We build storage gear for dense warehouses and sell it through dealers. They keep asking for a pallet shuttle: a flat, battery-driven cart that runs under the pallets in a deep lane, lifts one, carries it along and sets it down. The truck driver works it by radio. I expect 200 a year at a middle price. Cost matters, but a cart stuck in a lane costs the dealer more than a few good bearings.

It carries 1500 kg on standard 1200 x 1000 mm pallets, in lanes up to thirty pallets deep. The rack is given. The rail webs are 1008 mm apart and the running ledges' inner edges 880 mm. Pallet undersides sit 165 mm above the ledges, and cross beams lie 25 mm below them. End stops on the ledges are 45 mm high at most. Lift the pallet at least 30 mm clear, within 4 seconds. I want 0.9 m/s empty and 0.7 m/s loaded, and a loaded cart must stop within a metre of someone hitting the stop. The driver needs a proper emergency stop to ISO 13850 in reach, wherever the cart is.

It should run an eight-hour shift on one 48 V battery. One person must be able to change that battery without tools, so nothing over 20 kg to lift. Keep the cart under 320 kg, because customers move it with small hoists, and under 1300 mm long, so that it parks in one pallet place. Melt water and grit drop off the loads all day. People are kept out of the lanes while it works.

The designer's answer:

**The space in the rack**

From the beams to the pallet there are 25 + 165 = 190 mm. I set the cart's feet 21.5 mm below the running ledge and its lowered top at 178 mm above the feet. That leaves 3.5 mm over the beams and 8.5 mm under the pallet. The hull is 840 mm wide and hangs between the ledges with 20 mm free on each side. Guide rollers span 1004 mm between the webs.

A hull kept wholly above the ledges would lose 21.5 mm of height. In the same footprint the 154 mm battery would shrink by 14%, and 8.5 hours would become 7.3.

**Load cases**

- Lift: (1500 + 48 kg of wings) x 9.81 = 15.2 kN, or 3.8 kN at each of four lifting points.
- Pallet bearing on the outer edge of its support, which rolls that support outward.
- Travel: about 1786 kg in all, on rails that are never quite flat.
- Stopping that mass on wet steel.

**How to lift and how to roll**

| Choice | Option, at the brief's limits | Result |
|---|---|---|
| Lift, 40 mm in 4 s | Four screws: 15.2 kN x 10 mm/s / 0.3 = 510 W | Nearly twice the crank's power |
| | Eccentric wheels that raise the whole cart: 1786 / 1548, or 15% more torque | Every driven axle moves 40 mm against its chain |
| | **Cranks under two wings: 15.2 kN x 20 mm x π / 4 s / 0.85 = 280 W at the peak** | Chosen; at the top the load asks no torque |
| Wheels, 1820 kg | Four: if two diagonal wheels carry all, 8.9 kN each | 16.6 kN on the outboard bearing, over a 6206's static rating of about 11 kN |
| | **Eight in pairs: 4.5 kN each in the same case, if each pair shares its load** | Chosen; 8.3 kN on that bearing |

**Wings, cranks and guides**

Each side has a wing of 4.76 mm plate with a rubber grip strip. The deck between them stays fixed, so battery and hatch don't move. Four cranks of 22.5 mm throw give 45 mm of stroke. Their needle followers run in slotted blocks of wear steel.

The load needs 15.2 kN x 0.0225 m = 342 N m at mid stroke. The strip's middle lies 29 mm outboard of the blocks' middle, so the guides rub as well, and the total is about 375 N m.

Each wing slides on two 30 mm pins. With the pallet on the strip's outer edge, 106 mm outboard, each guide takes 7.36 kN x 0.106 / 2 = 390 N m. That is 147 MPa in the pin and about 12 MPa in the dry bushes. At full height the pin's full diameter still fills the lower bush.

Each pin hangs on a wrist pin across the wing. The wing can't roll but may pitch, so a crank that lags on a worn chain doesn't jam the guides.

One gearmotor turns shaft A through an 11:22 heavy chain. A 33-tooth wheel would measure 200 mm, taller than the hull. A second chain turns shaft B. Its sprocket on shaft A sits on a keyless bush that holds 790 N m against about 190, so the shafts can be timed at any angle.

**The beam with gaps**

Built-up shafts drop into the inner walls through 42 mm gaps. Under each lift shaft's gap only 43 mm of the 7.94 mm wall remains. The bending there is 3.8 kN x 229 mm = 870 N m, which would mean 350 MPa in that strip alone. The bearing housings' spigots and flanges therefore close the gaps and take the compression. With 59 mm between shaft and strip that is 870 / 0.059 = 15 kN. How far it squeezes the bearing seats has to be worked out before release.

**Drives**

| Axis | Needed | Available |
|---|---|---|
| Lift | 375 N m; about 450 with the pallet on the strips' outer edges | 1.6 x 150 x 2 x 0.85 = 408 N m, called 400; 700 peak |
| Lift shaft | 3.8 kN x 45 mm: about 80 MPa of bending at the 28 mm crank seat, 180 with the keyway's notch | 42CrMo4, yield 650 MPa or more, about 400 in fatigue |
| Lift bearing | √(3.8² + 5.2²) = 6.4 kN | about 11 kN, 6206 |
| Travel | 2% rolling resistance: 350 N | 33 N m / 0.0625 m = 530 N; 1280 N peak |

Travel uses a 16:1 gearmotor and a 15:18 chain, for 1.0 m/s. Couplings turn both outer axles at end B, and short chains turn their neighbours. With only two driven wheels, wet rails at 0.2 friction would hold about 0.9 kN, less than the brake's 983 N.

The brake gives 3.2 N m x 19.2 / 0.0625 m = 983 N, or 0.55 m/s². From 0.7 m/s, with 0.17 s of delay, the cart stops in 0.56 m. From 1.0 m/s it would need 1.08 m, so the controller holds the cart to 0.7 unless the lift's lower switch shows the wings down.

**Materials and processes at 200 a year**

| Pieces | Material | Process and what it asks |
|---|---|---|
| Hull plates, lugs, pads | S235, 3 to 16 mm | Laser; tabs and tenons place them for welding |
| Wings, ribs | S235 | Laser, bend, weld; wrist eyes reamed in line afterwards |
| Deck, hatch, fascias | DC01, 1.9 mm | Laser, deck bent; powder coat |
| Axles, shafts, cranks, guide pins | 42CrMo4 | Turn, mill; guide pins ground and hard chromed |
| Housings | C45 | Turn, drill |
| Wheel and roller cores | 6061-T6 | Turn; raised rim grips the tread |
| Treads | TPU | Moulded round the core |
| Bumpers | Natural rubber | Moulded on a steel strip |
| Hatch seal | Soft NBR rubber | Moulded with a drooping lip, glued to the hatch |
| Chain shoe | Acetal | Mill |

Bought parts include gearmotors, chains, sprockets, bearings, bushes, battery, controls and the safety radio set.

**Battery and stops**

Pack, hatch and handles form one cassette of 17 kg. Flared tray walls guide it onto a blind-mate plug.

The driver's handset has a red mushroom stop, and each end of the cart a wired one. All three act through a two-channel safety relay, which sets the brakes and disables both drivers without the controller. The handset can also reset a cart deep in a lane. A reset starts no movement.

**Wet, grit and cables**

The 6206 bearings and the cam followers are sealed; the guide rollers' 6200 must be ordered so too. The guide bushes have no wipers yet, and need them against grit. Acrylic panes close the deck's sensor slots, and the belly has nine drains. Power leads run through the middle bay and the shared lead of end B's sensors through a side bay, with grommets in the round holes that they pass. Nothing is wired to the wings.

**Assembly and service**

1. Weld and coat the hull; fit electrics and gearmotors.
2. Lower in the finished shafts, slide housings over their bearings, fit cranks and chains, then time the shafts.
3. Set in the guide housings and lift blocks, bolt in eight axle cartridges, then fit the wheels, fascias, bumpers and cables.
4. Lower the wings into their guides. Tighten the guide housings through the belly once the pins have set them.
5. Fit deck and cassette; test every stop.

Plugged holes in the wing's lip reach its screws and wrist pins.

**Check against the brief**

- 1500 kg: to be tested. Proof-load the first cart on its rails, watching the inner walls, the wings and the belly's slots. The wheel pairs don't rock, so check at rail joints how each pair shares its load. If one wheel takes it all, its bearing is back at 16.6 kN: work out the treads' squash against the rails' steps, and let the pairs rock if it's too small. Outer-edge loads exceed the lift's rated torque for about a second, within its peak.
- 30 mm clear: 45 - 8.5 = 36.5 mm before sag, to be tested loaded. Lift time: 10 rpm makes the half turn in 3 s, which leaves 1 s of the 4 for ramps; met by calculation, to be tested loaded.
- Speeds: 1.0 and 0.7 m/s by calculation, to be tested.
- Stop within 1 m: 0.56 m by calculation, to be tested wet. A lost radio link adds delay: 0.7 m/s leaves (1 - 0.45) / 0.7 = 0.79 s in all, so the radio's time-out is set to 0.5 s. With the 0.17 s that makes 0.45 + 0.7 x 0.67 = 0.92 m; from 0.8 m/s it would be 1.12 m.
- Rack fit: met on nominal sizes. Tread wear and deflection under load eat into the 3.5 mm over the beams, so measure it loaded. A 45 mm end stop meets the buffers and passes 3.7 mm under the roller pins.
- Length: 1172 of 1300 mm, met.
- Mass: the pieces add up to about 286 kg. Under 320, but weigh it. On plain slings two of the four lifting points may carry it all: 286 / 2 = 143 kg sideways, and 143 / cos 45° = 202 kg if the slings slant by 45°. An M10 eye bolt is rated for about 115 that way, so lugs of 12.7 mm plate are welded to the end plates. There 2.0 kN x 23 mm = 46 N m makes about 12 MPa at a lug's root. Slings that meet over the cart's middle also pull across the plate, with 2.0 kN x sin 45° x 245 / 614 = 0.56 kN; x 23 mm that is 13 N m, or about 11 MPa more. The lugs end 2 mm short of the buffers. At an end stop the buffers squash by more, but the stops stand on the ledges, 440 - 251 = 189 mm outboard of the lugs, so these can stay on in the lane. Proof-load them on the first cart, and keep the slings within 30° of upright, clear of the deck's edge.
- Eight hours at 48 V: 1440 Wh / 170 W = 8.5 h, to be tested. But the 170 W is an estimate, and a pack aged to 80% lasts 6.8 h. Work out the draw of a real shift; it must fall to 144 W, or the pack must grow.
- Battery change: 17 of 20 kg, no tools, met.
- ISO 13850 stop: provided on the handset and at both ends. Radio range over thirty pallets is to be tested. End A has its own mushroom because a flat stop beside the start button wouldn't meet the standard.
- Water and grit: to be tested; the hull isn't sealed. Drips would get in through the 1 mm gap round the loose hatch, so a soft rubber lip on the hatch covers it. Bent by 1 mm, the lip pushes up with about 5 N against the cassette's 167 N, so the pack stays on its plug.
- Middle price: not costed; the parts list has to be priced for 200 a year.
- Cart stuck in a lane: not answered. A dead one stands on its brake, and dragging it out loaded takes 983 + 350 N = 1.3 kN. A tow hook that reaches its lifting lugs from the lane's mouth has to be designed; a brake release would cut the pull to about 350 N.

Other trade-offs: the bumpers don't switch anything, and raised wings leave openings at the ends and outer sides where a finger reaches the drives; toward the deck their 56 mm lip closes the gap. Both rely on keeping people out. But hands come near the wings outside the lane, and there a guard is missed. Rubber aprons longer than the 45 mm stroke must close those openings; their room beside wheels, chains and corner sensors has to be worked out.

**Not yet fit for hands**

The model that follows lacks these aprons, and they hold up its release.

design.py (build123d, millimetres) builds the pieces and their assembly, and ends with product, the parts list, where each made piece names the folder of its shop programs. Its other words: bodies: what moves as one, the first standing still; joins: how the copies of a body hold; joints: a tree, each at 0 in the pose drawn; loops: pins that close a linkage; couples: gears, screws, belts and cables; cables: drawn only; order: each copy with the way it comes from, and how far; show: about six seconds of the product at work; along: threaded on before the wire is fixed; beside: lies by the product; carries: the load of its use; yearly: how many are made in a year; spec: the ratings, loads, sizes and flows of such a product; drives: what moves each axis; tools: tool points with their payload; tolerances: datums, sizes and fits that matter, by piece. Part 1 of 4:

FILE: design.py
"""Two-way pallet shuttle, 1500 kg. X runs across the rails, Y along them (end A, with the buttons, at -Y), Z up."""

import math

from build123d import *


# Stock sheet and plate, by nominal thickness
T2, T3, T5, T6, T8, T10, T13, T16, T19 = 1.9, 3.04, 4.76, 6.35, 7.94, 9.53, 12.7, 15.88, 19.05
BEND_R = {T2: 2, T3: 3.5, T5: 5, T6: 8, T8: 10}

# Standards
PITCH = {3: 0.5, 4: 0.7, 5: 0.8, 6: 1, 8: 1.25, 10: 1.5}  # ISO 261
CLEAR = {3: 3.4, 4: 4.5, 5: 5.5, 6: 6.6, 8: 9, 10: 11}  # ISO 273
CAP_HEAD = {3: (5.5, 2.5), 4: (7, 3), 5: (8.5, 4), 6: (10, 5), 8: (13, 6), 10: (16, 8)}  # ISO 4762: head, socket
SINK = 2.24  # ISO 10642: head over thread
KEY = {22: (6, 6, 3.5, 2.8), **dict.fromkeys((25, 28, 30), (8, 7, 4, 3.3)), **dict.fromkeys((32, 35), (10, 8, 5, 3.3))}  # DIN 6885: width, height, depth in shaft, in hub
B6206, B6200 = (30, 62, 16, 40), (10, 30, 9, 16.4)  # ISO 15: bore, outside, width, inner ring
CLIP_30, CLIP_16 = (28.6, 1.6, 1.5, 37), (15.2, 1.1, 1, 21)  # DIN 471: groove, its width, the ring's thickness and outside
CHAIN_08B, CHAIN_12B = (12.7, 8.51, 7.75, 11.8, 1.6), (19.05, 12.07, 11.68, 16.1, 1.8)  # ISO 606: pitch, roller, inside, plate height, plate
CHAIN_12BH = (*CHAIN_12B[:4], 2.4)  # the heavy series, with thicker plates
SLIP, TIGHT, HOUSED = 0.02, 0.01, 0.01  # off a keyed seat; on a bearing's shaft (k6); on its housing's bore (H7), in which the outer ring slides

# Hull
END_Y, HULL_X = 540, 420
INSIDE_Y, INSIDE_X = END_Y - T16, HULL_X - T10
BELLY_Z = T5
FLOOR_Z = BELLY_Z + T3
FOOT_W, FOOT_L = 30, 60
WELD_GAP = 0.1
TAB_L, TAB_Z, SIDE_TABS, WALL_TABS, MEMBER_TABS = 40, BELLY_Z + 0.5, (-380, 380), (-380, 50, 380), (-120, 60)  # tabs in the belly plate
TENON_Z, TENON_H, TENON_L = 32, 20, 6  # of the inner walls in the end plates
SIDE_TOP, LEAD_Y, LEAD_Z, LEAD_HOLE = 166, 509, 151, 10
WALL_X, WALL_TOP, WALL_NOTCH = 255, 145, (503, 106)
WALL_WINDOWS = [((-456, 66), (80, 48)), ((-76, 78), (96, 76))]
WALL_OUT = WALL_X + T8
BAY_X, BAY_W = (WALL_OUT + INSIDE_X) / 2, INSIDE_X - WALL_OUT

# Deck and hatch
DECK_X, DECK_TOP, DECK_LIP = 272, 171, 24
DECK_Z = DECK_TOP - T2
DECK_SCREW_Y, SLOT_X, SLOT_Y, SLOT_SIZE = 531, 231, 508, (40, 17)
DECK_SCREWS = [(x, s * DECK_SCREW_Y) for s in (-1, 1) for x in (-SLOT_X, 0, SLOT_X)]
PANE_T, PANE_FLANGE, PANE_LAP, PANE_JOINT = 4, 2, 6.5, 0.5  # a flush pane shuts each slot
HATCH_Y, HATCH_W, HATCH_L, HATCH_GAP = 158, 432, 226, 1
HATCH_SCREWS = [(x, y) for x in (-206, 206) for y in (-78, 78)]
HATCH_SEAL = (18, 10, 1.5)  # glued width, lip over the deck, thickness
FRAME_LAP, FRAME_PLAY, FRAME_NOTCH = 17, 12, (60, 30)
HANDLE_X, HANDLE_SIZE, HANDLE_CUP = 134, (62, 132, 2), (54, 104, 24)
HANDLE_GRIP, HANDLE_FLOOR, HANDLE_SCREWS = 8, 2, [(0, -36), (0, 36)]  # each handle is screwed through its floor to the battery pack

# Wings
WING_TOP, WING_IN, WING_LIP, SKIRT_X, KNEE_Z, SHOULDER = 176, 275.5, 32, 487, 147, 65
WING_Z = WING_TOP - T5
APRON, APRON_Y = 56, INSIDE_Y - 2  # between the end plates the lip is deeper than the stroke, so that it never leaves the deck's edge
SHOULDER_X = SKIRT_X - (WING_TOP - KNEE_Z) / math.tan(math.radians(SHOULDER))
SKIRT_END_Z, SKIRT_CUSP_Z, SKIRT_Z, SKIRT_MID_Z = 127, 108, 66, 55
ARCH_R, NOTCH_W, NOTCH_Z = 68, 40, 104
STRIP_X, STRIP_SIZE = 366, (153, 1056, 2)
RIB_X, RIB_L, RIB_H, WING_ACCESS = 377, 980, 35, 12  # the rib runs close beside the pads

# Wheels
WHEEL_D, WHEEL_W, CORE_D, WHEEL_X, AXLE_Z = 125, 50, 101, 445, 84
TANDEM_LINKS = 11
OUTER_Y = 451
INNER_Y = OUTER_Y - TANDEM_LINKS * CHAIN_08B[0]
AXLES_Y = (-OUTER_Y, -INNER_Y, INNER_Y, OUTER_Y)
HUB_D, HUB_L, DISH_D, DISH_FLOOR, DISH_R = 52, 44, 86, 36, 3.048
CAP_D, CAP_PCD = 44, 20
RIM_D, ROLLER_RIM_D, TYRE_LIP, TYRE_CROWN = 110, 53, 3, 1  # each tread grips a raised rim; its crown in degrees

# Guide rollers
ROLLER_X, ROLLER_Y, ROLLER_Z, ROLLER_D, ROLLER_H, ROLLER_CORE_D = 470, 552, 80, 64, 28, 50
ROLLER_WASHER = (10.5, 20, 2)  # ISO 7089
FORK_LOW, FORK_HIGH = ROLLER_Z - ROLLER_WASHER[2], ROLLER_Z + ROLLER_H + ROLLER_WASHER[2]
LUG_R, LUG_ROOT_X = 22, 408

# End faces, as (x, z) seen from outside
FACE_Y = END_Y + T2
FASCIA_X, FASCIA_LOW, FASCIA_TOP, FASCIA_CORNER = 399, 17, 153, 27
FASCIA_NOTCH = (188, 322, 41)  # from, to, depth
FASCIA_SCREWS = [(x, 146) for x in (-367, -122, 122, 367)]
EYES, EYE_LUG = [(-245, 140), (245, 140)], (43, 44, 23, 25)  # lifting lugs: height, reach, the hole's distance out, the hole
BUFFERS = [(-456, 53), (456, 53)]  # they meet end stops that stand 45 above the rail's ledge, under the guide rollers and their lugs
BUMPERS, BUMPER_SIZE, BUMPER_PITCH = [(-230, 47), (230, 47)], (246, 30, 26), 100
BUMPER_STRIP, BUMPER_CORE = (240, 24), (76, 14)
BUMPER_SCREWS = [(x + k * BUMPER_PITCH, z) for x, z in BUMPERS for k in (-1, 0, 1)]
LASER_AT, LASER_WINDOW, DISPLAY_AT, DISPLAY_WINDOW, EAR_X = (0, 117), (46, 29), (0, 48), (45, 26), 36
DISPLAY_STUD_X = 16
LASER_SIZE, LASER_X, LASER_NOSE, LASER_PIVOT, LASER_PITCH = (20, 20, 56), 12, 8, 13, 25  # two sensors share each dark window
LASER_TILT = 10  # one looks level; the other looks up, and meets a stored pallet's face from 1.2 m to 0.4 m ahead
LASER_FOOT = [(EAR_X, -7), (EAR_X, 7)]
CORNER_SENSORS, CORNER_WINDOW, CORNER_SCREWS = [(-448, 152), (448, 152)], (30, 18), [(-9, -16), (9, -16)]
PALLET_SENSORS, SENSOR_SIZE, SENSOR_HOLE_X = [(-SLOT_X, 145.5), (SLOT_X, 145.5)], (34, 26, 24), 12.7
RAIL_SENSOR_Z = 72
BUTTONS, BUTTON_HOLE = [(133, 87), (169, 87), (205, 87)], 19.2
SWITCH_AT, SWITCH_SIZE, SWITCH_SCREWS, SWITCH_HOLE = (-101, 115), (26, 32, 11), [(-9, 12), (9, -12)], 21
ANTENNA_AT, ANTENNA_HOLE = (303, 82), 6.5
STOP_B_AT = BUTTONS[1]
STOP_COLLAR = (19.5, 45, 1)  # the yellow ground of the emergency stop, ISO 13850: bore, outside, thickness
HANDSET_SIZE, HANDSET_KEY, HANDSET_KEY_PITCH = (66, 40, 160), (16, 1.5), 26
HANDSET_AT, HANDSET_Y = (-465, HANDSET_SIZE[1] / 2), 200

# Bearing housings and axles; along an axle, 0 is the side plate's outer face
SEAT_D, FLANGE_D, FLANGE_T, FLANGE_PCD = 74, 108, 10, 92
SHAFT_GAP, ACCESS_D, HOUSING_SCREW_ANGLE = 42, 9, 15  # the cross shafts drop through gaps in the inner walls; holes in the side plates let a driver at their housings
CARTRIDGE_IN, CARTRIDGE_OUT = -36, 22
AXLE_COLLAR_D, AXLE_FLOAT = 37, 0.2  # the housing's land is so much shorter than the spacer between the inner rings
CLIP_Z, AXLE_STEP, END_D = CARTRIDGE_IN - 0.2, -42, 25
WHEEL_SEAT = WHEEL_X - HULL_X
WHEEL_KEY_L, SHORT_KEY_L, COUPLING_KEY_L, CRANK_KEY_L, TRAVEL_KEY_L, SYNC_KEY_L, LIFT_KEY_L = 32, 20, 25, 32, 28, 40, 70
WHEEL_KEY_Z, TANDEM_KEY_Z = WHEEL_SEAT + 21, AXLE_STEP - 12.5

# Cross shafts, from the middle outward
SHAFT_D, CRANK_SEAT_D, SPACER_TUBE, END_FLOAT = 35, 28, (40, 2), 0.44
LIFT_LIP, DRIVE_LIP = 26, 7  # from the inner wall's outer face to the housing's lip
LIFT_SHOULDER, DRIVE_SHOULDER = (WALL_OUT + lip - B6206[2] - END_FLOAT for lip in (LIFT_LIP, DRIVE_LIP))
COUPLING_D, COUPLING_HUB, COUPLING_GAP, SPIDER_W, SPIDER_BORE = 55, 30, 18, 14, 27  # jaw coupling of size 24/28, 78 long
SET_SCREW_L = 8

# Chain drives: sprockets as (chain, teeth, bore, hub, length)
TRAVEL_PINION, TRAVEL_WHEEL, TANDEM_WHEEL = (CHAIN_08B, 15, 22, 45, 28), (CHAIN_08B, 18, SHAFT_D, 56, 28), (CHAIN_08B, 16, END_D, 50, 25)
LIFT_PINION, LIFT_WHEEL, SYNC_WHEEL = (CHAIN_12BH, 11, 32, 56, 47), (CHAIN_12BH, 22, SHAFT_D, 60, 65), (CHAIN_12B, 16, SHAFT_D, 75, 35)
TRAVEL_LINKS, LIFT_LINKS, SYNC_SPAN_LINKS = 30, 32, 31
LOCK_D, LOCK_L, LOCK_FLANGE, LOCK_PCD, LOCK_SCREWS = 47, 32, (80, 24), 64, 8  # keyless locking bush 35 x 47
TIMING_WHEEL = (*SYNC_WHEEL[:2], LOCK_D, SYNC_WHEEL[3], LOCK_L)
SYNC_FACE_X = 238  # the sprocket's toothed face
COUPLING_END = HULL_X + AXLE_STEP - TANDEM_WHEEL[4]
COUPLING_X = COUPLING_END - 2 * COUPLING_HUB - COUPLING_GAP
COUPLING_KEY_X, COUPLING_KEY_Z = COUPLING_X + COUPLING_HUB / 2, COUPLING_END - COUPLING_HUB / 2 - HULL_X
TANDEM_KEY, COUPLING_KEY = (END_D, TANDEM_KEY_Z, SHORT_KEY_L), (END_D, COUPLING_KEY_Z, COUPLING_KEY_L)  # key seats: shaft, middle, length


def tooth_width(chain):
    return round(0.93 * chain[2], 1)


def centre_distance(wheel, pinion, links):
    free = links - (wheel[1] + pinion[1]) / 2
    return wheel[0][0] / 4 * (free + math.sqrt(free**2 - 2 * ((wheel[1] - pinion[1]) / math.pi) ** 2))


# Lift
STROKE, LIFT_Z, LIFT_Y = 45, 88, SYNC_SPAN_LINKS * CHAIN_12B[0] / 2
THROW, CRANK_T, CRANK_HUB_R, CRANK_EYE_R, FOLLOWER_D, STUD_SHANK = STROKE / 2, 31, 25, 16, 32, 12
CRANK_BOSS_D, CRANK_BOSS, CRANK_SLIT, PINCH_Y, PINCH_EDGE = 46, 6, 2, 22, 10
CRANK_X = LIFT_SHOULDER + B6206[2] + CRANK_BOSS
CRANK_KEY_X = CRANK_X + (CRANK_T - CRANK_BOSS) / 2
PAD_Z, PAD_W, PAD_BORE_DEPTH, PAD_BEVEL = WING_Z - T19, 76, 12, 5.5
BLOCK_W, BLOCK_TOP, BLOCK_SCREW_Y = 104, PAD_Z - LIFT_Z + THROW, 24
TRACK, TRACK_PLAY = STROKE + 3, 0.3
GUIDE_Y, GUIDE_D, GUIDE_L, GUIDE_PLAY = 178, 30, 143, 0.04  # ground to 29.96 h6; with 0.01 of chrome a side it is the 30 f7 that the bushes take
PIN_HEAD_D, PIN_FLATS, PIN_HEAD = 44, 40, (-14, 16)
SHELF_Z, SHELF_Y, GUIDE_BODY_D, GUIDE_PCD, GUIDE_FLANGE_D, GUIDE_LOW, GUIDE_HIGH = 117, (134, 236), 44, 64, 80, -60, 18
SHELF_T, SHELF_TENON, SHELF_SLOT = T8, 70, 8.3  # slots in both walls level each shelf
GUIDE_ACCESS = 14  # holes in the belly plate, which pass the guide screws and their driver
BUSH_D, BUSH_L, BUSH_FLANGE, BUSH_PRESS = 34, 16, (42, 2), 0.04  # ISO 3547
WING_LUG_X, WING_LUG_Y, WING_SCREW_Y, WING_SCREW_Z = BAY_X - PAD_W / 2 - T6, LIFT_Y - 18, 56, 159.5
WING_SCREWS = [(a * WING_LUG_Y + b * WING_SCREW_Y, WING_SCREW_Z) for a in (-1, 1) for b in (-1, 1)]
LUG_EDGE, LUG_EYE_R = 12, 20
WRIST_Z, WRIST_D, WRIST_BUTT_D, WRIST_PLAY, WRIST_FLOAT, WRIST_ACCESS, WRIST_SPACER_D = 153, 16, 20, 0.05, 0.5, 22, 22
WRIST_CLIP_X = RIB_X + T8 + WRIST_FLOAT / 2
CAM_R, CAM_LOBE, SWITCH_GAP, SWITCH_LEG = 29, 38, 2, 60
SHOE_Y, SHOE_SIZE, SHOE_SCREW_Y, SHOE_TRAVEL = 130, (100, 22, 36), 20, 50
GUARDS, GUARD_SIZE = [(-195, -146), (-195, 150)], (210, 135)
SHOE_Z = LIFT_Z - CHAIN_12B[0] / 2 / math.sin(math.pi / SYNC_WHEEL[1]) - (CHAIN_12B[3] + SHOE_SIZE[1]) / 2

# Gearmotors and their brackets: x, z of the flange's centre; foot: where the foot's screws lie from that face
# Each pinion lies teeth first against the collar of its shaft, close to the gearbox's output bearings.
TRAVEL = dict(x=92, z=89, flange=90, pilot=70, pcd=100, screw=6, gear=(80, 80), stack=105, collar=15, key=25, width=98, foot=(62, 86), foot_y=32, pinion=TRAVEL_PINION)
LIFT = dict(x=184, z=99, flange=120, pilot=90, pcd=135, screw=8, gear=(115, 140), stack=95, collar=21, key=45, width=176, foot=(-32, -78), foot_y=71, pinion=LIFT_PINION)
TRAVEL["y"] = OUTER_Y - math.sqrt(centre_distance(TRAVEL_WHEEL, TRAVEL_PINION, TRAVEL_LINKS) ** 2 - (TRAVEL["z"] - AXLE_Z) ** 2)
LIFT["y"] = -LIFT_Y + math.sqrt(centre_distance(LIFT_WHEEL, LIFT_PINION, LIFT_LINKS) ** 2 - (LIFT["z"] - LIFT_Z) ** 2)
MOTOR_FLANGE_T, MOTOR_PAD_Z, M8_WASHER = 12, FLOOR_Z + T13, (8.4, 16, 1.6)
JACK_SPAN, JACK_TOP, JACK_RISE, JACK_GAP, JACK_L = (-20, 8), 9.5, 22.5, 7, 35
TRAVEL_FACE_X, LIFT_FACE_X = (m["x"] + m["collar"] + tooth_width(m["pinion"][0]) for m in (TRAVEL, LIFT))
TRAVEL_KEY_X, LIFT_KEY_X, SYNC_KEY_X = (face - 0.5 - key / 2 for face, key in ((TRAVEL_FACE_X, TRAVEL_KEY_L), (LIFT_FACE_X, LIFT_KEY_L), (SYNC_FACE_X, SYNC_KEY_L)))
DRIVE_SHAFT_KEYS = [(END_D, -COUPLING_KEY_X, COUPLING_KEY_L), (SHAFT_D, TRAVEL_KEY_X, TRAVEL_KEY_L), (END_D, COUPLING_KEY_X, COUPLING_KEY_L)]
SHAFT_A_KEYS = [(CRANK_SEAT_D, -CRANK_KEY_X, CRANK_KEY_L), (SHAFT_D, LIFT_KEY_X, LIFT_KEY_L), (CRANK_SEAT_D, CRANK_KEY_X, CRANK_KEY_L)]
SHAFT_B_KEYS = [*SHAFT_A_KEYS, (SHAFT_D, -SYNC_KEY_X, SYNC_KEY_L)]
CAM_X = LIFT_FACE_X - T13 / 2

# Cross members and electrics: units as (width, length, height)
LOOM_X = -160  # the loom passes inboard of the locking bush
MEMBERS_Y, GROMMET_HOLE, GROMMET_Z, GROMMETS_X = (-380, 0), 28, 133, (LOOM_X, -88, -46, 180)
DUCT_X, DUCT_Y, DUCT_Z, DUCT_HOLE = 52, 503, 26, 22  # cable holes: from a side bay's middle, along the inner wall, height, size
POSTS = [(LOOM_X, -240, 0), (-180, 268, 0), (140, 257, 90), (-70, 257, 90)]  # x, y, turn
POST_W, POST_FOOT, POST_TAB = 18, 36, 12
RAIL_SIZE, RAIL_SCREW, RAIL_Z = (20, 90), 30, FLOOR_Z + T10
EAR_T, LEDGE = 4, 14
DRIVERS, DRIVER_SIZE, DRIVER_EARS = [(-120, 62), (50, 62)], (140, 90, 34), [(-76, 0), (76, 0)]
FUSE_AT, FUSE_SIZE, FUSE_EARS = (150, 70), (60, 26, 28), [(0, -20), (0, 20)]
CONTROL_FUSE_AT, CONTROL_FUSE_SIZE, CONTROL_FUSE_EARS = (95, 30), (30, 16, 24), [(-21, 0), (21, 0)]
CONTACTOR_AT, CONTACTOR_SIZE, CONTACTOR_EARS = (40, 70), (56, 60, 45), [(0, -37), (0, 37)]
BLOCK_AT, BLOCK_SIZE, BLOCK_EARS = (-70, 70), (60, 36, 36), [(0, -25), (0, 25)]
RELAY_AT, RELAY_SIZE, RELAY_EARS = (-150, 52), (30, 26, 30), [(-21, 0), (21, 0)]
RESISTOR_AT, RESISTOR_SIZE, RESISTOR_EARS = (-150, 100), (50, 16, 16), [(-31, 0), (31, 0)]
PANEL_Y, PANEL_SIZE, PANEL_RAILS_X = -452, (484, 120), (-110, 128)
PANEL_TOP = RAIL_Z + T5
PLC_X, PLC_SIZE, CONVERTER_X, CONVERTER_SIZE, RADIO_X, RADIO_SIZE = 25, (120, 90, 56), -72, (50, 90, 32), 206, (64, 90, 28)
SAFETY_X, SAFETY_SIZE = 104, (22.5, 90, 120)
PANEL_EARS, BUZZER_X, BUZZER_EARS = [(0, -52), (0, 52)], 153, [(0, -23), (0, 23)]
SOUND_X, SOUND_SLOT = BUZZER_X + 17, (60, 6)
BOARD_X, BOARD_SIZE, BOARD_HOLES, STANDOFF = -180, (116, 84, 1.6), [(x, y) for x in (-52, 52) for y in (-36, 36)], (4.2, 12)
BOARD_PLUGS = {"travel brake": (-36, 32), "lift brake": (-17, 32), "contactor": (10, 32), "buzzer": (36, 32), "safe feed": (-34, -20),
               "relay supply": (-23, -32), "PLC": (9.75, -32), "supply": (36, -32)}

# Battery cassette, about the middle of the hatch: pack, carriers and hatch lift out as one by the two handles, without tools
BATTERY_SIZE, BATTERY_Z, BATTERY_PLAY = (330, 140, 154), FLOOR_Z + T3, 0.5
BATTERY_TOP = BATTERY_Z + BATTERY_SIZE[2]
HATCH_Z, HANDLE_SEAT = BATTERY_TOP + T5, HANDLE_CUP[2] - T2 - T5
CARRIER_SIZE, CARRIER_EAR, CARRIER_SCREWS, INSERT_DEPTH = (76, 150), 8, [(x, y) for x in (-22, 22) for y in (-62, 62)], 14
BATTERY_INSERTS = [(s * HANDLE_X + x, y, BATTERY_SIZE[2] - sunk) for s in (-1, 1) for screws, sunk in ((CARRIER_SCREWS, 0), (HANDLE_SCREWS, HANDLE_SEAT)) for x, y in screws]
TRAY_WALL, TRAY_FLARE, TRAY_END_W, TRAY_SIDE = 54, (15, 32), 120, (66, 156)  # upright; flared out and up; end walls; side walls from, to
TRAY_KEY_Y, TRAY_KEY_SIZE, PLUG_BAY_W = -24, (80, 46), 104
PLUG_Y, PLUG_SIZE, PLUG_NOSE, PLUG_PLAY = -45, (46, 24, 16), (40, 16, 14), 0.2
RAILS = [*((x, PANEL_Y, 0) for x in PANEL_RAILS_X), (0, HATCH_Y + PLUG_Y, 90), (CAM_X, LIFT_Y, 0), *((x, y, 0) for x, y in GUARDS)]  # x, y, turn

UP = (Align.CENTER, Align.CENTER, Align.MIN)
DOWN = (Align.CENTER, Align.CENTER, Align.MAX)


def outline(points, plane=Plane.XY):
    """A sketch through corners (u, v) or (u, v, size): a positive size rounds the corner, a negative one chamfers it."""
    corners = [p[:2] for p in points]
    clockwise = sum(a[0] * b[1] - a[1] * b[0] for a, b in zip(corners, corners[1:] + corners[:1])) < 0
    with BuildSketch(plane) as sketch:
        Polygon(*(corners[::-1] if clockwise else corners), align=None)
        for u, v, size in (p for p in points if len(p) == 3):
            corner = sketch.vertices().sort_by_distance((u, v, 0))[0]
            fillet(corner, size) if size > 0 else chamfer(corner, -size)
    return sketch.sketch


def both_sides(half):
    """The corners of an outline that is symmetric about u = 0."""
    return [*half, *((-p[0], *p[1:]) for p in reversed(half))]


def turned(points):
    """The half section of a round piece about Z, from corners (diameter, z) or (diameter, z, size)."""
    return outline([(p[0] / 2, *p[1:]) for p in points], Plane.XZ)


def folded(line, t, plane):
    """The section of a bent sheet whose metal lies left of the line."""
    r, line = BEND_R[t], [Vector(p) for p in line]
    lefts = [(b - a).normalized().rotate(Axis.Z, 90) for a, b in zip(line, line[1:])]
    near, far = [], []
    for p, a, b in zip(line, lefts[:1] + lefts, lefts + lefts[-1:]):
        q, turn = p + (a + b) * (t / (1 + a.dot(b))), a.cross(b).Z
        radii = [(), ()] if a is b else [(r + t,), (r,)] if turn > 0 else [(r,), (r + t,)]
        near.append((p.X, p.Y, *radii[0]))
        far.append((q.X, q.Y, *radii[1]))
    return outline(near + far[::-1], plane)


def hub_keyway(d):
    """The keyway of a hub on a shaft of diameter d, toward +X."""
    w, top = KEY[d][0] / 2, d / 2 + KEY[d][3]
    return outline([(0, -w), (top, -w), (top, w), (0, w)])


def key_seat(d, z, length):
    """The floor of a shaft's key seat, toward +X, its middle at z."""
    with BuildSketch(Plane((d / 2 - KEY[d][2], 0, z), x_dir=(0, 0, 1), z_dir=(1, 0, 0))) as sketch:
        SlotOverall(length, KEY[d][0])
    return sketch.sketch


def circle_of(pcd, count=4, start=45, at=(0, 0)):
    angles = [math.radians(start + 360 * k / count) for k in range(count)]
    return [(at[0] + pcd / 2 * math.cos(a), at[1] + pcd / 2 * math.sin(a)) for a in angles]


def around(centres, offsets):
    return [(u + du, v + dv) for u, v in centres for du, dv in offsets]


def pair(u, v=0):
    return [(-u, v), (u, v)]


def tabs(places):
    """The tabs under an upright plate, which stand in the belly plate's slots."""
    with BuildSketch() as sketch:
        with Locations(*[(u, TAB_Z) for u in places]):
            Rectangle(TAB_L, FLOOR_Z - TAB_Z, align=(Align.CENTER, Align.MIN))
        chamfer(sketch.vertices().group_by(Axis.Y)[0], 1)
    return sketch.sketch


HOUSING_SCREWS = circle_of(FLANGE_PCD, 2, 90 - HOUSING_SCREW_ANGLE) + circle_of(FLANGE_PCD, 2, 90 + HOUSING_SCREW_ANGLE)  # X is up; the wing's lip passes over them
SHAFTS = [(-LIFT_Y, LIFT_Z), (LIFT_Y, LIFT_Z), (OUTER_Y, AXLE_Z)]
WALL_TAPS = around(SHAFTS, [(y, z) for z, y in HOUSING_SCREWS])
ACCESS_HOLES = [(s * y, z) for y, z in WALL_TAPS if y > 0 and math.hypot(y - INNER_Y, z - AXLE_Z) > SEAT_D / 2 for s in (-1, 1)]


# ---------------------------------------------------------------- Hull


def make_end_plate():
    """Z = 0 is the inner face."""
    ear, under_wing = ROLLER_X + LUG_R, WING_Z - 1.5
    edge = [(HULL_X, BELLY_Z), (HULL_X, 32, 3), (477, 32, 2), (ear, 71), (ear, FORK_LOW), (ROLLER_X - 34, FORK_LOW, 2), (ROLLER_X - 34, FORK_HIGH, 2),
            (ear, FORK_HIGH), (ear, FORK_HIGH + T5), (SKIRT_X - 7, 122), (SKIRT_X - 7, KNEE_Z - 1), (SHOULDER_X - 4.5, under_wing, 5),
            (WING_IN + 7, under_wing, 5), (WING_IN + 7, 141, 3), (DECK_X - 5.5, 141, 3), (DECK_X - 5.5, DECK_Z)]
    panel_room = [(82, 70, 6), (325, 70, 6), (325, 104, 6), (122, 104, 6), (122, 133, 4), (82, 133, 4)]
    with BuildPart() as part:
        extrude(outline(both_sides(edge)), T16)
        for s in (-1, 1):
            extrude(outline([(s * x, z, r) for x, z, r in panel_room]), T16, mode=Mode.SUBTRACT)
        with BuildSketch():
            for places, size in (([LASER_AT], LASER_WINDOW), ([DISPLAY_AT], DISPLAY_WINDOW), (CORNER_SENSORS, CORNER_WINDOW)):
                with Locations(*places):
                    RectangleRounded(*size, 1)
            with Locations(*pair(WALL_OUT + WELD_GAP - T16 / 2, TENON_Z)):  # mortises, whose outer flanks centre the plate
                Rectangle(T16, TENON_H + 2 * WELD_GAP)
        extrude(amount=T16, mode=Mode.SUBTRACT)
        for places, d in ((BUFFERS, 8), (BUMPER_SCREWS, 5), (FASCIA_SCREWS, 4), (around([DISPLAY_AT], pair(EAR_X)), 4),
                          (around([LASER_AT], [p for foot in LASER_FOOT for p in pair(*foot)]), 4)):
            with Locations(*places):
                Hole(d / 2)
        with Locations(*around(CORNER_SENSORS, CORNER_SCREWS), *around(PALLET_SENSORS, pair(SENSOR_HOLE_X))):
            Cylinder(3 / 2, 10, align=UP, mode=Mode.SUBTRACT)
        with Locations(*[Plane((x, DECK_Z, y - INSIDE_Y), z_dir=(0, 1, 0)) for x, y in DECK_SCREWS if y > 0]):
            Hole(5 / 2, 13)
    return part.part


def make_belly_plate():
    """Its slots place the upright plates; rails, pads and tray are screwed or pinned down through its jig holes while they are welded"""
    play = 2 * WELD_GAP
    with BuildPart() as part:
        Box(2 * HULL_X, 2 * INSIDE_Y, T3, align=UP)
        with Locations(*[(x, y) for x in (-BAY_X, 0, BAY_X) for y in (40 - INSIDE_Y, 30, INSIDE_Y - 40)]):  # drains
            Hole(4)
        with GridLocations(2 * BAY_X, 2 * GUIDE_Y, 2, 2), Locations(*circle_of(GUIDE_PCD)):
            Hole(GUIDE_ACCESS / 2)
        with BuildSketch():
            with Locations((SOUND_X, PANEL_Y)), GridLocations(0, 10, 1, 7):  # sound slots under the buzzer, beside the rail
                SlotOverall(*SOUND_SLOT)
            for x, t, places in ((INSIDE_X, T10, SIDE_TABS), (WALL_X, T8, WALL_TABS)):
                with Locations(*[p for y in places for p in pair(x + t / 2, y)]):
                    Rectangle(t + play, TAB_L + play)
            with Locations(*[(x, y - T5 / 2) for x in MEMBER_TABS for y in MEMBERS_Y]):
                Rectangle(TAB_L + play, T5 + play)
            with Locations(*[Location((x, y), turn) for x, y, turn in POSTS]), Locations((0, -T5 / 2)):
                Rectangle(POST_TAB + play, T5 + play)
            with Locations(*[Location((x, y), turn) for x, y, turn in RAILS]), Locations((0, -RAIL_SCREW), (0, RAIL_SCREW)):
                Circle((5 + play) / 2)
            with Locations(*[p for m in (TRAVEL, LIFT) for p in around([(m["x"], m["y"])], foot_screws(m)[::3])], *pair(HANDLE_X, HATCH_Y)):
                Circle((8 + play) / 2)
        extrude(amount=T3, mode=Mode.SUBTRACT)
    return part.part


def make_foot():
    with BuildPart() as part:
        with BuildSketch():
            RectangleRounded(FOOT_W, FOOT_L, 2)
        extrude(amount=T5)
    return part.part


def make_roller_lug():
    """About the roller's pin; its back is welded to the end plate."""
    back, root = ROLLER_Y - END_Y, LUG_ROOT_X - ROLLER_X
    touch = math.atan2(back, root) + math.acos(LUG_R / math.hypot(root, back))
    tangent = (LUG_R * math.cos(touch), LUG_R * math.sin(touch))
    with BuildPart() as part:
        with BuildSketch():
            with BuildLine():
                Polyline((LUG_R, 0), (LUG_R, back), (root, back), (root, back - 2), tangent)
                ThreePointArc(tangent, (0, -LUG_R), (LUG_R, 0))
            make_face()
        extrude(amount=T5)
        Hole((B6200[0] + 0.3) / 2)
    return part.part


def make_lifting_lug():
    """Z = 0 is the end plate's outer face, Y is up. The hole takes a sling's hook."""
    height, reach, out, hole = EYE_LUG
    with BuildPart() as part:
        extrude(outline(both_sides([(height / 2, 0), (height / 2, reach, 20)]), Plane.YZ), T13 / 2, both=True)
        with Locations(Plane((0, 0, out), z_dir=(1, 0, 0))):
            Hole(hole / 2)
    return part.part


# ---------------------------------------------------------------- Covers


def make_wing():
    """The origin lies on the top face, over the line of the lift blocks. The arches are round in the flat blank."""
    x, z = lambda v: v - BAY_X, lambda v: v - WING_TOP
    r, knee = BEND_R[T5], math.radians(90 - SHOULDER)
    centre = Vector(x(SKIRT_X) - r - T5, 0, z(KNEE_Z) - (r + T5) * math.tan(knee / 2))  # of the knee's bend
    out = Vector(math.cos(knee), 0, math.sin(knee))
    low = centre.Z - z(AXLE_Z)
    high = low + knee * (r + 0.43 * T5)
    chord = lambda rise: math.sqrt(ARCH_R**2 - rise**2)
    lower_edge = [(END_Y + 1, z(0)), (END_Y + 1, z(SKIRT_END_Z)), (OUTER_Y, z(SKIRT_END_Z)), (OUTER_Y, z(SKIRT_CUSP_Z)), (INNER_Y, z(SKIRT_CUSP_Z)),
                  (INNER_Y - ARCH_R + 8, z(SKIRT_Z)), (NOTCH_W / 2, z(SKIRT_MID_Z)), (NOTCH_W / 2, z(NOTCH_Z), 2)]
    with BuildPart() as part:
        line = [(x(SKIRT_X), z(SKIRT_MID_Z - 1)), (x(SKIRT_X), z(KNEE_Z)), (x(SHOULDER_X), 0), (x(WING_IN), 0), (x(WING_IN), -APRON)]
        extrude(folded(line, T5, Plane.XZ), END_Y, both=True)
        extrude(outline(both_sides(lower_edge), Plane.YZ.offset(centre.X)), 3 * T5, mode=Mode.SUBTRACT)
        with BuildSketch(Plane.YZ.offset(x(WING_IN))):  # the lip clears the end plates and the lift shafts' housings
            with Locations(*pair(END_Y, -APRON)):
                RectangleRounded(2 * (END_Y - APRON_Y), 2 * (APRON - WING_LIP), 2)
            with Locations(*pair(LIFT_Y, z(LIFT_Z))):
                Circle(SEAT_D / 2 + 2)
        extrude(amount=T5, mode=Mode.SUBTRACT)
        for y in AXLES_Y:
            at = centre + Vector(0, y, 0)
            with BuildSketch(Plane(at, x_dir=(0, 1, 0), z_dir=(1, 0, 0))):  # arch in the skirt
                with Locations((0, -low)):
                    Circle(ARCH_R)
                split(bisect_by=Plane.XZ)
            extrude(amount=3 * T5, mode=Mode.SUBTRACT)
            rims = [outline([(1, -chord(rise)), (3 * T5, -chord(rise)), (3 * T5, chord(rise)), (1, chord(rise))], Plane(at, x_dir=way, z_dir=way.cross(Vector(0, 1, 0))))
                    for way, rise in ((Vector(1, 0, 0), low), (out, high))]
            loft(rims, ruled=True, mode=Mode.SUBTRACT)  # through the knee
            with BuildSketch(Plane(at, x_dir=(0, 1, 0), z_dir=out)):  # crown in the shoulder
                with Locations((0, -high)):
                    Circle(ARCH_R)
                split(bisect_by=Plane.XZ, keep=Keep.BOTTOM)
            extrude(amount=3 * T5, mode=Mode.SUBTRACT)
        with Locations(*[Plane((x(WING_IN), y, z(height)), z_dir=(-1, 0, 0)) for y, height in WING_SCREWS]):  # its screws pass the lip; plugs shut the holes
            Hole(WING_ACCESS / 2, T5)
        with Locations(*[Plane((x(WING_IN), y, z(WRIST_Z)), z_dir=(-1, 0, 0)) for y in (-GUIDE_Y, GUIDE_Y)]):  # and so do the wrist pins
            Hole(WRIST_ACCESS / 2, T5)
    return part.part


def make_grip_strip():
    with BuildPart() as part:
        with BuildSketch():
            RectangleRounded(*STRIP_SIZE[:2], 1)
        extrude(amount=STRIP_SIZE[2])
    return part.part


def make_deck():
    """The origin lies in the middle of the top face."""
    with BuildPart() as part:
        extrude(folded(both_sides([(DECK_X, -DECK_LIP), (DECK_X, 0)]), T2, Plane.XZ), END_Y, both=True)
        with BuildSketch():
            with Locations((0, HATCH_Y)):
                RectangleRounded(HATCH_W + 2 * HATCH_GAP, HATCH_L + 2 * HATCH_GAP, 2 + HATCH_GAP)
            with GridLocations(2 * SLOT_X, 2 * SLOT_Y, 2, 2):
                RectangleRounded(*SLOT_SIZE, 1)
        extrude(amount=-T2, mode=Mode.SUBTRACT)
        with Locations(*DECK_SCREWS):
            Hole(6.2 / 2)
    return part.part


def make_sensor_window():
    """Z = 0 is the deck's underside. Polyurethane sealant bonds the flange and fills the joint round the raised middle"""
    with BuildPart() as part:
        with BuildSketch():
            RectangleRounded(*(size + 2 * PANE_LAP for size in SLOT_SIZE), 4)
        extrude(amount=-PANE_FLANGE)
        with BuildSketch():
            RectangleRounded(*(size - 2 * PANE_JOINT for size in SLOT_SIZE), 1)
        extrude(amount=PANE_T - PANE_FLANGE)
    return part.part


def make_hatch_frame():
    """Stitch-welded under the deck. Its opening brings the pack within reach of the tray's flares; the notches pass the carriers' ears"""
    with BuildPart() as part:
        with BuildSketch():
            RectangleRounded(HATCH_W + 2 * FRAME_LAP, HATCH_L + 2 * FRAME_LAP, 6)
            Rectangle(BATTERY_SIZE[0] + 2 * FRAME_PLAY, BATTERY_SIZE[1] + 2 * FRAME_PLAY, mode=Mode.SUBTRACT)
            with GridLocations(HATCH_W + 2 * HATCH_GAP - FRAME_NOTCH[0], 2 * HATCH_SCREWS[-1][1], 2, 2):
                RectangleRounded(*FRAME_NOTCH, 4, mode=Mode.SUBTRACT)
        extrude(amount=T3)
    return part.part


def make_hatch():
    with BuildPart() as part:
        with BuildSketch():
            RectangleRounded(HATCH_W, HATCH_L, 2)
            with Locations(*pair(HANDLE_X)):
                RectangleRounded(HANDLE_CUP[0] + 1, HANDLE_CUP[1] + 1, 3, mode=Mode.SUBTRACT)
        extrude(amount=T2)
        with Locations(*HATCH_SCREWS):
            Hole(6 / 2)
    return part.part


def make_hatch_seal():
    """Z = 0 is the hatch's top face. The lip is moulded with a droop of 1 mm, and drawn as it lies on the deck."""
    bond, lip, t = HATCH_SEAL
    w, length = HATCH_W + 2 * HATCH_GAP, HATCH_L + 2 * HATCH_GAP
    with BuildPart() as part:
        for inside, r, height in (((HATCH_W - 2 * bond, HATCH_L - 2 * bond), 2, t), ((w, length), 2 + HATCH_GAP, DECK_TOP - HATCH_Z - T2)):
            with BuildSketch():
                RectangleRounded(w + 2 * lip, length + 2 * lip, 2 + HATCH_GAP + lip)
                RectangleRounded(*inside, r, mode=Mode.SUBTRACT)
            extrude(amount=height)
        with Locations(*HATCH_SCREWS):  # room for the screws' heads
            Hole(12 / 2)
    return part.part


def fascia_outline():
    a, b, depth = FASCIA_NOTCH
    return outline(both_sides([(FASCIA_X, FASCIA_LOW, -FASCIA_CORNER), (FASCIA_X, FASCIA_TOP, -FASCIA_CORNER), (b, FASCIA_TOP),
                               (b - depth, FASCIA_TOP - depth), (a + depth, FASCIA_TOP - depth), (a, FASCIA_TOP)]))


def make_fascia(windows, holes):
    with BuildPart() as part:
        extrude(fascia_outline(), T2)
        with BuildSketch():
            for at, (w, h), margin in windows:
                with Locations(at):
                    RectangleRounded(w + 2 * margin, h + 2 * margin, 1)
        extrude(amount=T2, mode=Mode.SUBTRACT)
        for places, d in ((FASCIA_SCREWS, 5), (BUMPER_SCREWS, 6), *holes):
            with Locations(*places):
                Hole(d / 2)
    return part.part


def make_fascia_a():
    return make_fascia([(LASER_AT, LASER_WINDOW, 2), (DISPLAY_AT, DISPLAY_WINDOW, 4)],
                       [(BUTTONS, BUTTON_HOLE), ([SWITCH_AT], SWITCH_HOLE), (around([SWITCH_AT], SWITCH_SCREWS), CLEAR[3]), ([ANTENNA_AT], ANTENNA_HOLE)])


def make_fascia_b():
    return make_fascia([(LASER_AT, LASER_WINDOW, 2)], [([STOP_B_AT], BUTTON_HOLE)])


def make_bumper_strip():
    """Moulded into the bumper's back, so that the screws clamp steel"""
    with BuildPart() as part:
        with BuildSketch():
            SlotOverall(*BUMPER_STRIP)
            with Locations(*pair(BUMPER_PITCH / 2)):
                SlotOverall(*BUMPER_CORE, mode=Mode.SUBTRACT)
        extrude(amount=T3)
        with GridLocations(BUMPER_PITCH, 0, 3, 1):
            Hole(CLEAR[5] / 2)
    return part.part


def make_bumper():
    length, width, height = BUMPER_SIZE
    with BuildPart() as part:
        with BuildSketch():
            SlotOverall(length, width)
        extrude(amount=height)
        fillet(part.faces().sort_by(Axis.Z)[-1].edges(), width / 2 - 1)
        with BuildSketch():
            SlotOverall(*BUMPER_STRIP)
        extrude(amount=T3, mode=Mode.SUBTRACT)
        with BuildSketch(Plane.XY.offset(T3)):  # cored from the back
            with Locations(*pair(BUMPER_PITCH / 2)):
                SlotOverall(*BUMPER_CORE)
        extrude(amount=height - 12, taper=3, mode=Mode.SUBTRACT)
        with GridLocations(BUMPER_PITCH, 0, 3, 1):
            Hole(9 / 2)
    return part.part


# ---------------------------------------------------------------- Wheels and guide rollers


def raised_rim(core, rim, width):
    return [(core, TYRE_LIP), (rim, TYRE_LIP, 1), (rim, width - TYRE_LIP, 1), (core, width - TYRE_LIP)]


def make_wheel_core():
    bore = B6206[0]
    with BuildPart() as part:
        revolve(turned([(bore, 0, -1), (CORE_D, 0, -1), *raised_rim(CORE_D, RIM_D, WHEEL_W), (CORE_D, WHEEL_W, -1),
                        (DISH_D + 6, WHEEL_W), (DISH_D, HUB_L), (bore, HUB_L, -0.5)]), Axis.Z)
        revolve(turned([(HUB_D, HUB_L), (HUB_D, DISH_FLOOR, DISH_R), (DISH_D, DISH_FLOOR, DISH_R), (DISH_D, HUB_L)]), Axis.Z, mode=Mode.SUBTRACT)
        extrude(hub_keyway(bore), HUB_L, mode=Mode.SUBTRACT)
    return part.part


def make_tyre(core, rim, outside, width, edge):
    """Polyurethane, 95 Shore A, moulded round the rim of its blasted and primed core."""
    side = outside - width * math.tan(math.radians(TYRE_CROWN))
    with BuildPart() as part:
        revolve(turned([(core, 0), *raised_rim(core, rim, width), (core, width), (side, width, edge), (outside, width / 2), (side, 0, edge)]), Axis.Z)
    return part.part


def make_wheel_tyre():
    return make_tyre(CORE_D, RIM_D, WHEEL_D, WHEEL_W, 3)


def make_roller_tyre():
    return make_tyre(ROLLER_CORE_D, ROLLER_RIM_D, ROLLER_D, ROLLER_H, 2)


def make_wheel_cap():
    with BuildPart() as part:
        Cylinder(CAP_D / 2, T5, align=UP)
        with Locations((0, 0, T5)), PolarLocations(CAP_PCD / 2, 3, 60):
            CounterSinkHole(CLEAR[5] / 2, SINK * 5 / 2, counter_sink_angle=90)
    return part.part


def make_roller_core():
    seat, width = B6200[1] - 0.015, B6200[2]  # ISO 286 fit M6
    with BuildPart() as part:
        revolve(turned([(seat, 0, -0.5), (ROLLER_CORE_D, 0, -0.5), *raised_rim(ROLLER_CORE_D, ROLLER_RIM_D, ROLLER_H), (ROLLER_CORE_D, ROLLER_H, -0.5), (seat, ROLLER_H, -0.5),
                        (seat, ROLLER_H - width - 0.1), (seat - 4, ROLLER_H - width - 0.1), (seat - 4, width), (seat, width)]), Axis.Z)
    return part.part


def make_roller_spacer():
    """Between the inner rings"""
    length = ROLLER_H - 2 * B6200[2]
    with BuildPart() as part:
        revolve(turned([(10.3, 0), (15, 0, -0.3), (15, length, -0.3), (10.3, length)]), Axis.Z)
    return part.part


PIN_GRIP = FORK_HIGH - FORK_LOW + 2 * T5
PIN_THREAD = (PIN_GRIP - 2, PIN_GRIP + 13)  # M10


def make_roller_pin():
    """Z = 0 is under the head, whose flats take a spanner."""
    d = B6200[0] - SLIP
    with BuildPart() as part:
        revolve(turned([(0, -3), (16, -3, -0.5), (16, 0), (d, 0), (d, PIN_THREAD[1], -1), (7, PIN_THREAD[1]), (7, PIN_THREAD[1] + 4, -0.3), (0, PIN_THREAD[1] + 4)]), Axis.Z)
        with Locations(*pair(13 / 2 + 2)):
            Box(4, 16, 3, align=DOWN, mode=Mode.SUBTRACT)
    return part.part


# ---------------------------------------------------------------- Inside of the hull


def shelf_slots():
    with BuildSketch() as sketch:
        with Locations(*pair(GUIDE_Y, SHELF_Z - SHELF_T + SHELF_SLOT / 2)):
            Rectangle(SHELF_TENON + 2 * WELD_GAP, SHELF_SLOT)
    return sketch.sketch


def make_side_plate():
    seats = [(y, AXLE_Z) for y in AXLES_Y]
    with BuildPart() as part:
        extrude(outline(both_sides([(INSIDE_Y, FLOOR_Z), (INSIDE_Y, SIDE_TOP)])), T10)
        extrude(tabs(SIDE_TABS), T10)
        extrude(shelf_slots(), T10, mode=Mode.SUBTRACT)
        for places, d in ((seats, SEAT_D), (around(seats, circle_of(FLANGE_PCD)), 8), (ACCESS_HOLES, ACCESS_D), (pair(SENSOR_HOLE_X, RAIL_SENSOR_Z), 3),
                          ([(0, RAIL_SENSOR_Z + 11), *pair(LEAD_Y, LEAD_Z)], LEAD_HOLE)):
            with Locations(*places):
                Hole(d / 2)
    return part.part


def make_inner_wall(stock=0):
    """The beam that takes the cranks' load to the end plates and guide brackets. Each housing's spigot and flange close the gap over its shaft."""
    tenon = [(INSIDE_Y, TENON_Z - TENON_H / 2), (INSIDE_Y + TENON_L, TENON_Z - TENON_H / 2, -1), (INSIDE_Y + TENON_L, TENON_Z + TENON_H / 2, -1), (INSIDE_Y, TENON_Z + TENON_H / 2)]
    with BuildPart() as part:
        extrude(outline(both_sides([(INSIDE_Y, FLOOR_Z), *tenon, (INSIDE_Y, WALL_NOTCH[1]), (*WALL_NOTCH, 5), (WALL_NOTCH[0], WALL_TOP, 3)])), T8)
        extrude(tabs(WALL_TABS), T8)
        extrude(shelf_slots(), T8, mode=Mode.SUBTRACT)
        with BuildSketch():
            with Locations(*SHAFTS):
                Circle(SEAT_D / 2 - stock)
                Rectangle(SHAFT_GAP, WALL_TOP, align=(Align.CENTER, Align.MIN))
            for at, size in WALL_WINDOWS:
                with Locations(at):
                    RectangleRounded(*size, 15)
            with Locations((DUCT_Y, DUCT_Z)):
                Circle(DUCT_HOLE / 2)
            with Locations(*around([(SHOE_Y, SHOE_Z + SHOE_TRAVEL / 2)], pair(SHOE_SCREW_Y))):
                SlotCenterToCenter(SHOE_TRAVEL, CLEAR[8], rotation=90)
        extrude(amount=T8, mode=Mode.SUBTRACT)
        with Locations(*WALL_TAPS):
            Hole(8 / 2)
    return part.part

def make_cross_member():
    """Z = 0 is the web's face toward end B; the flange carries the deck."""
    run = pitch_radius(SYNC_WHEEL)
    taps = around(DRIVERS, DRIVER_EARS) + around([FUSE_AT], FUSE_EARS) + around([CONTACTOR_AT], CONTACTOR_EARS) + around([BLOCK_AT], BLOCK_EARS)
    taps += around([CONTROL_FUSE_AT], CONTROL_FUSE_EARS) + around([RELAY_AT], RELAY_EARS) + around([RESISTOR_AT], RESISTOR_EARS)
    with BuildPart() as part:
        extrude(folded([(DECK_Z, -26), (DECK_Z, T5), (FLOOR_Z, T5)], T5, Plane.YZ), WALL_X - WELD_GAP, both=True)
        extrude(tabs(MEMBER_TABS), T5)
        with BuildSketch():
            for z, rise in ((LIFT_Z + run, 0), (LIFT_Z - run, 40)):  # the shoe lifts the lower run
                with Locations((tooth_width(CHAIN_12B) / 2 - SYNC_FACE_X, z + rise / 2)):
                    RectangleRounded(30, 23 + rise, 3)
            with Locations(*[(x, GROMMET_Z) for x in GROMMETS_X]):
                Circle(GROMMET_HOLE / 2)
        extrude(amount=T5, mode=Mode.SUBTRACT)
        for s in (-1, 1):  # the sprockets and guards pass the flange's ends
            extrude(outline([(s * 183, DECK_Z + 1), (s * 183, DECK_Z - 13, 3), (s * WALL_X, DECK_Z - 13), (s * WALL_X, DECK_Z + 1)]), 30, both=True, mode=Mode.SUBTRACT)
        with Locations(*taps):
            Hole(4 / 2)
    return part.part


def make_guide_bracket():
    """Ties the inner wall to the side plate beside each crank. The origin is on its top face, at the guide pin."""
    near, far = (y - GUIDE_Y for y in SHELF_Y)
    with BuildPart() as part:
        extrude(folded([(far, FLOOR_Z - SHELF_Z), (far, 0), (near, 0)], SHELF_T, Plane.YZ), BAY_W / 2 - WELD_GAP, both=True)
        extrude(outline(both_sides([(BAY_W / 2 + TENON_L, -SHELF_TENON / 2, -1), (BAY_W / 2 + TENON_L, SHELF_TENON / 2, -1)])), -SHELF_T)
        Hole((GUIDE_BODY_D + 1) / 2, SHELF_T)
        with Locations(*circle_of(GUIDE_PCD)):
            Hole(CLEAR[8] / 2, SHELF_T)
        with Locations(*[Plane((x, far, DUCT_Z - SHELF_Z), z_dir=(0, 1, 0)) for x in (-DUCT_X, DUCT_X)]):
            Hole(DUCT_HOLE / 2, SHELF_T)
    return part.part


def make_cable_post():
    """Holds the loom off a lift shaft. The origin is the middle of its grommet."""
    foot, head = FLOOR_Z - GROMMET_Z, GROMMET_HOLE / 2 + 6
    with BuildPart() as part:
        extrude(outline(both_sides([(POST_TAB / 2, TAB_Z - GROMMET_Z, -1), (POST_TAB / 2, foot), (POST_FOOT / 2, foot), (POST_FOOT / 2, foot + 6), (POST_W / 2, foot + 15),
                                    (POST_W / 2, -head - 10), (head, -head), (head, head, 12)])), T5)
        Hole(GROMMET_HOLE / 2)
    return part.part


def make_mounting_rail():
    with BuildPart() as part:
        Box(*RAIL_SIZE, T10, align=UP)
        with Locations((0, -RAIL_SCREW), (0, RAIL_SCREW)):
            Hole(5 / 2)
    return part.part


def foot_reach(motor):
    return motor["foot"][1] + math.copysign(16, motor["foot"][1])


def foot_screws(motor):
    return [(x, s * motor["foot_y"]) for x in motor["foot"] for s in (-1, 1)]


def make_motor_pad(motor, corners):
    with BuildPart() as part:
        extrude(outline(corners), T13)
        with Locations(*foot_screws(motor)):
            Hole(8 / 2)
    return part.part


def make_travel_motor_pad():
    """Runs on to the end plate, which takes the chain's moment."""
    near, far, reach = -TRAVEL["width"] / 2, INSIDE_Y - TRAVEL["y"], foot_reach(TRAVEL)
    return make_motor_pad(TRAVEL, [(0, near), (reach, near), (reach, far), (0, far)])


def make_lift_motor_pad():
    """Spans both cross members, which take the chain's moment; a notch seats the jack lug, and one corner clears the travel driver."""
    near, far, reach = MEMBERS_Y[0] + WELD_GAP - LIFT["y"], MEMBERS_Y[1] - T5 - WELD_GAP - LIFT["y"], foot_reach(LIFT)
    back, side = (T8 / 2 + x for x in JACK_SPAN)
    lug = -LIFT["width"] / 2 - JACK_GAP
    notch = [(side, lug - T16), (back, lug - T16), (back, lug + 2 * WELD_GAP), (side, lug + 2 * WELD_GAP)]
    return make_motor_pad(LIFT, [(reach, near), (side, near), *notch, (side, far), (reach + 36, far), (reach + 36, far - 48, 4), (reach, far - 48)])


def make_jack_lug():
    """Its screw tensions the lift chain and bears the chain's pull."""
    with BuildPart() as part:
        extrude(outline([(JACK_SPAN[0], -JACK_RISE - T13), (JACK_SPAN[1], -JACK_RISE - T13), (JACK_SPAN[1], JACK_TOP, 3), (JACK_SPAN[0], JACK_TOP, -8)]), T16)
        Hole(8 / 2)
    return part.part


def make_motor_bracket(motor):
    """X = 0 is the face that the gearmotor bolts to. The slots in the foot tension the chain."""
    reach, centre = foot_reach(motor), motor["z"] - MOTOR_PAD_Z
    top = centre + motor["flange"] / 2 + 2
    line = [(0, top), (0, 0), (reach, 0)] if reach > 0 else [(reach, 0), (T8, 0), (T8, top)]
    with BuildPart() as part:
        extrude(folded(line, T8, Plane.XZ), motor["width"] / 2, both=True)
        with BuildSketch():
            with Locations(*foot_screws(motor)):
                SlotCenterToCenter(6, CLEAR[8], rotation=90)
        extrude(amount=T8, mode=Mode.SUBTRACT)
        with BuildSketch(Plane.YZ):
            with Locations((0, centre)):
                Circle((motor["pilot"] + 0.5) / 2)
            with Locations(*circle_of(motor["pcd"], at=(0, centre))):
                Circle(motor["screw"] / 2)
        extrude(amount=T8, mode=Mode.SUBTRACT)
    return part.part


def make_travel_motor_bracket():
    return make_motor_bracket(TRAVEL)


def make_lift_motor_bracket():
    return make_motor_bracket(LIFT)


def make_battery_tray():
    """Six flared walls centre the pack before it meets the plug. The key stands higher than the plug: a pack that is turned round stops on it."""
    x, y = (size / 2 + BATTERY_PLAY + T3 for size in BATTERY_SIZE[:2])
    walls = lambda u: both_sides([(-u - TRAY_FLARE[0], TRAY_WALL + TRAY_FLARE[1]), (-u, TRAY_WALL), (-u, 0)])
    root = TRAY_KEY_Y + 10
    with BuildPart() as part:
        extrude(folded(walls(x), T3, Plane.XZ), TRAY_END_W / 2, both=True)
        for start in (TRAY_SIDE[0], -TRAY_SIDE[1]):
            extrude(folded(walls(y), T3, Plane.YZ.offset(start)), TRAY_SIDE[1] - TRAY_SIDE[0])
        extrude(outline(both_sides([(PLUG_BAY_W / 2, -y), (PLUG_BAY_W / 2, root, 3)])), T3, mode=Mode.SUBTRACT)
        extrude(folded([(TRAY_KEY_Y, TRAY_KEY_SIZE[1]), (TRAY_KEY_Y, 0), (root, 0)], T3, Plane.YZ), TRAY_KEY_SIZE[0] / 2, both=True)
        with Locations(*pair(90, -30), *pair(90, 30), (0, 30)):  # plug welds
            Hole(15)
        with Locations(*pair(HANDLE_X)):  # jig holes
            Hole(4 + WELD_GAP)
    return part.part


def make_battery_carrier():
    """About its handle. Carries the hatch on the pack; its ears take the hatch's screws."""
    x, y = (size / 2 for size in CARRIER_SIZE)
    ears = [(u - HANDLE_X, v) for u, v in HATCH_SCREWS if u > 0]
    tip, near, far = ears[1][0] + CARRIER_EAR, ears[1][1] - CARRIER_EAR, ears[1][1] + CARRIER_EAR
    half = [(x, near, 3), (tip, near, 6), (tip, far, 6), (x, far, 3), (x - far + y, y, 3), (-x, y, 6)]
    with BuildPart() as part:
        extrude(outline([*half, *((u, -v, r) for u, v, r in reversed(half))]), T5)
        with BuildSketch():
            RectangleRounded(HANDLE_CUP[0] + 1, HANDLE_CUP[1] + 1, 3)
        extrude(amount=T5, mode=Mode.SUBTRACT)
        with Locations(*[(u, v, T5) for u, v in CARRIER_SCREWS]):
            CounterSinkHole(CLEAR[5] / 2, SINK * 5 / 2, counter_sink_angle=90)
        with Locations(*ears):
            Hole(5 / 2)
    return part.part
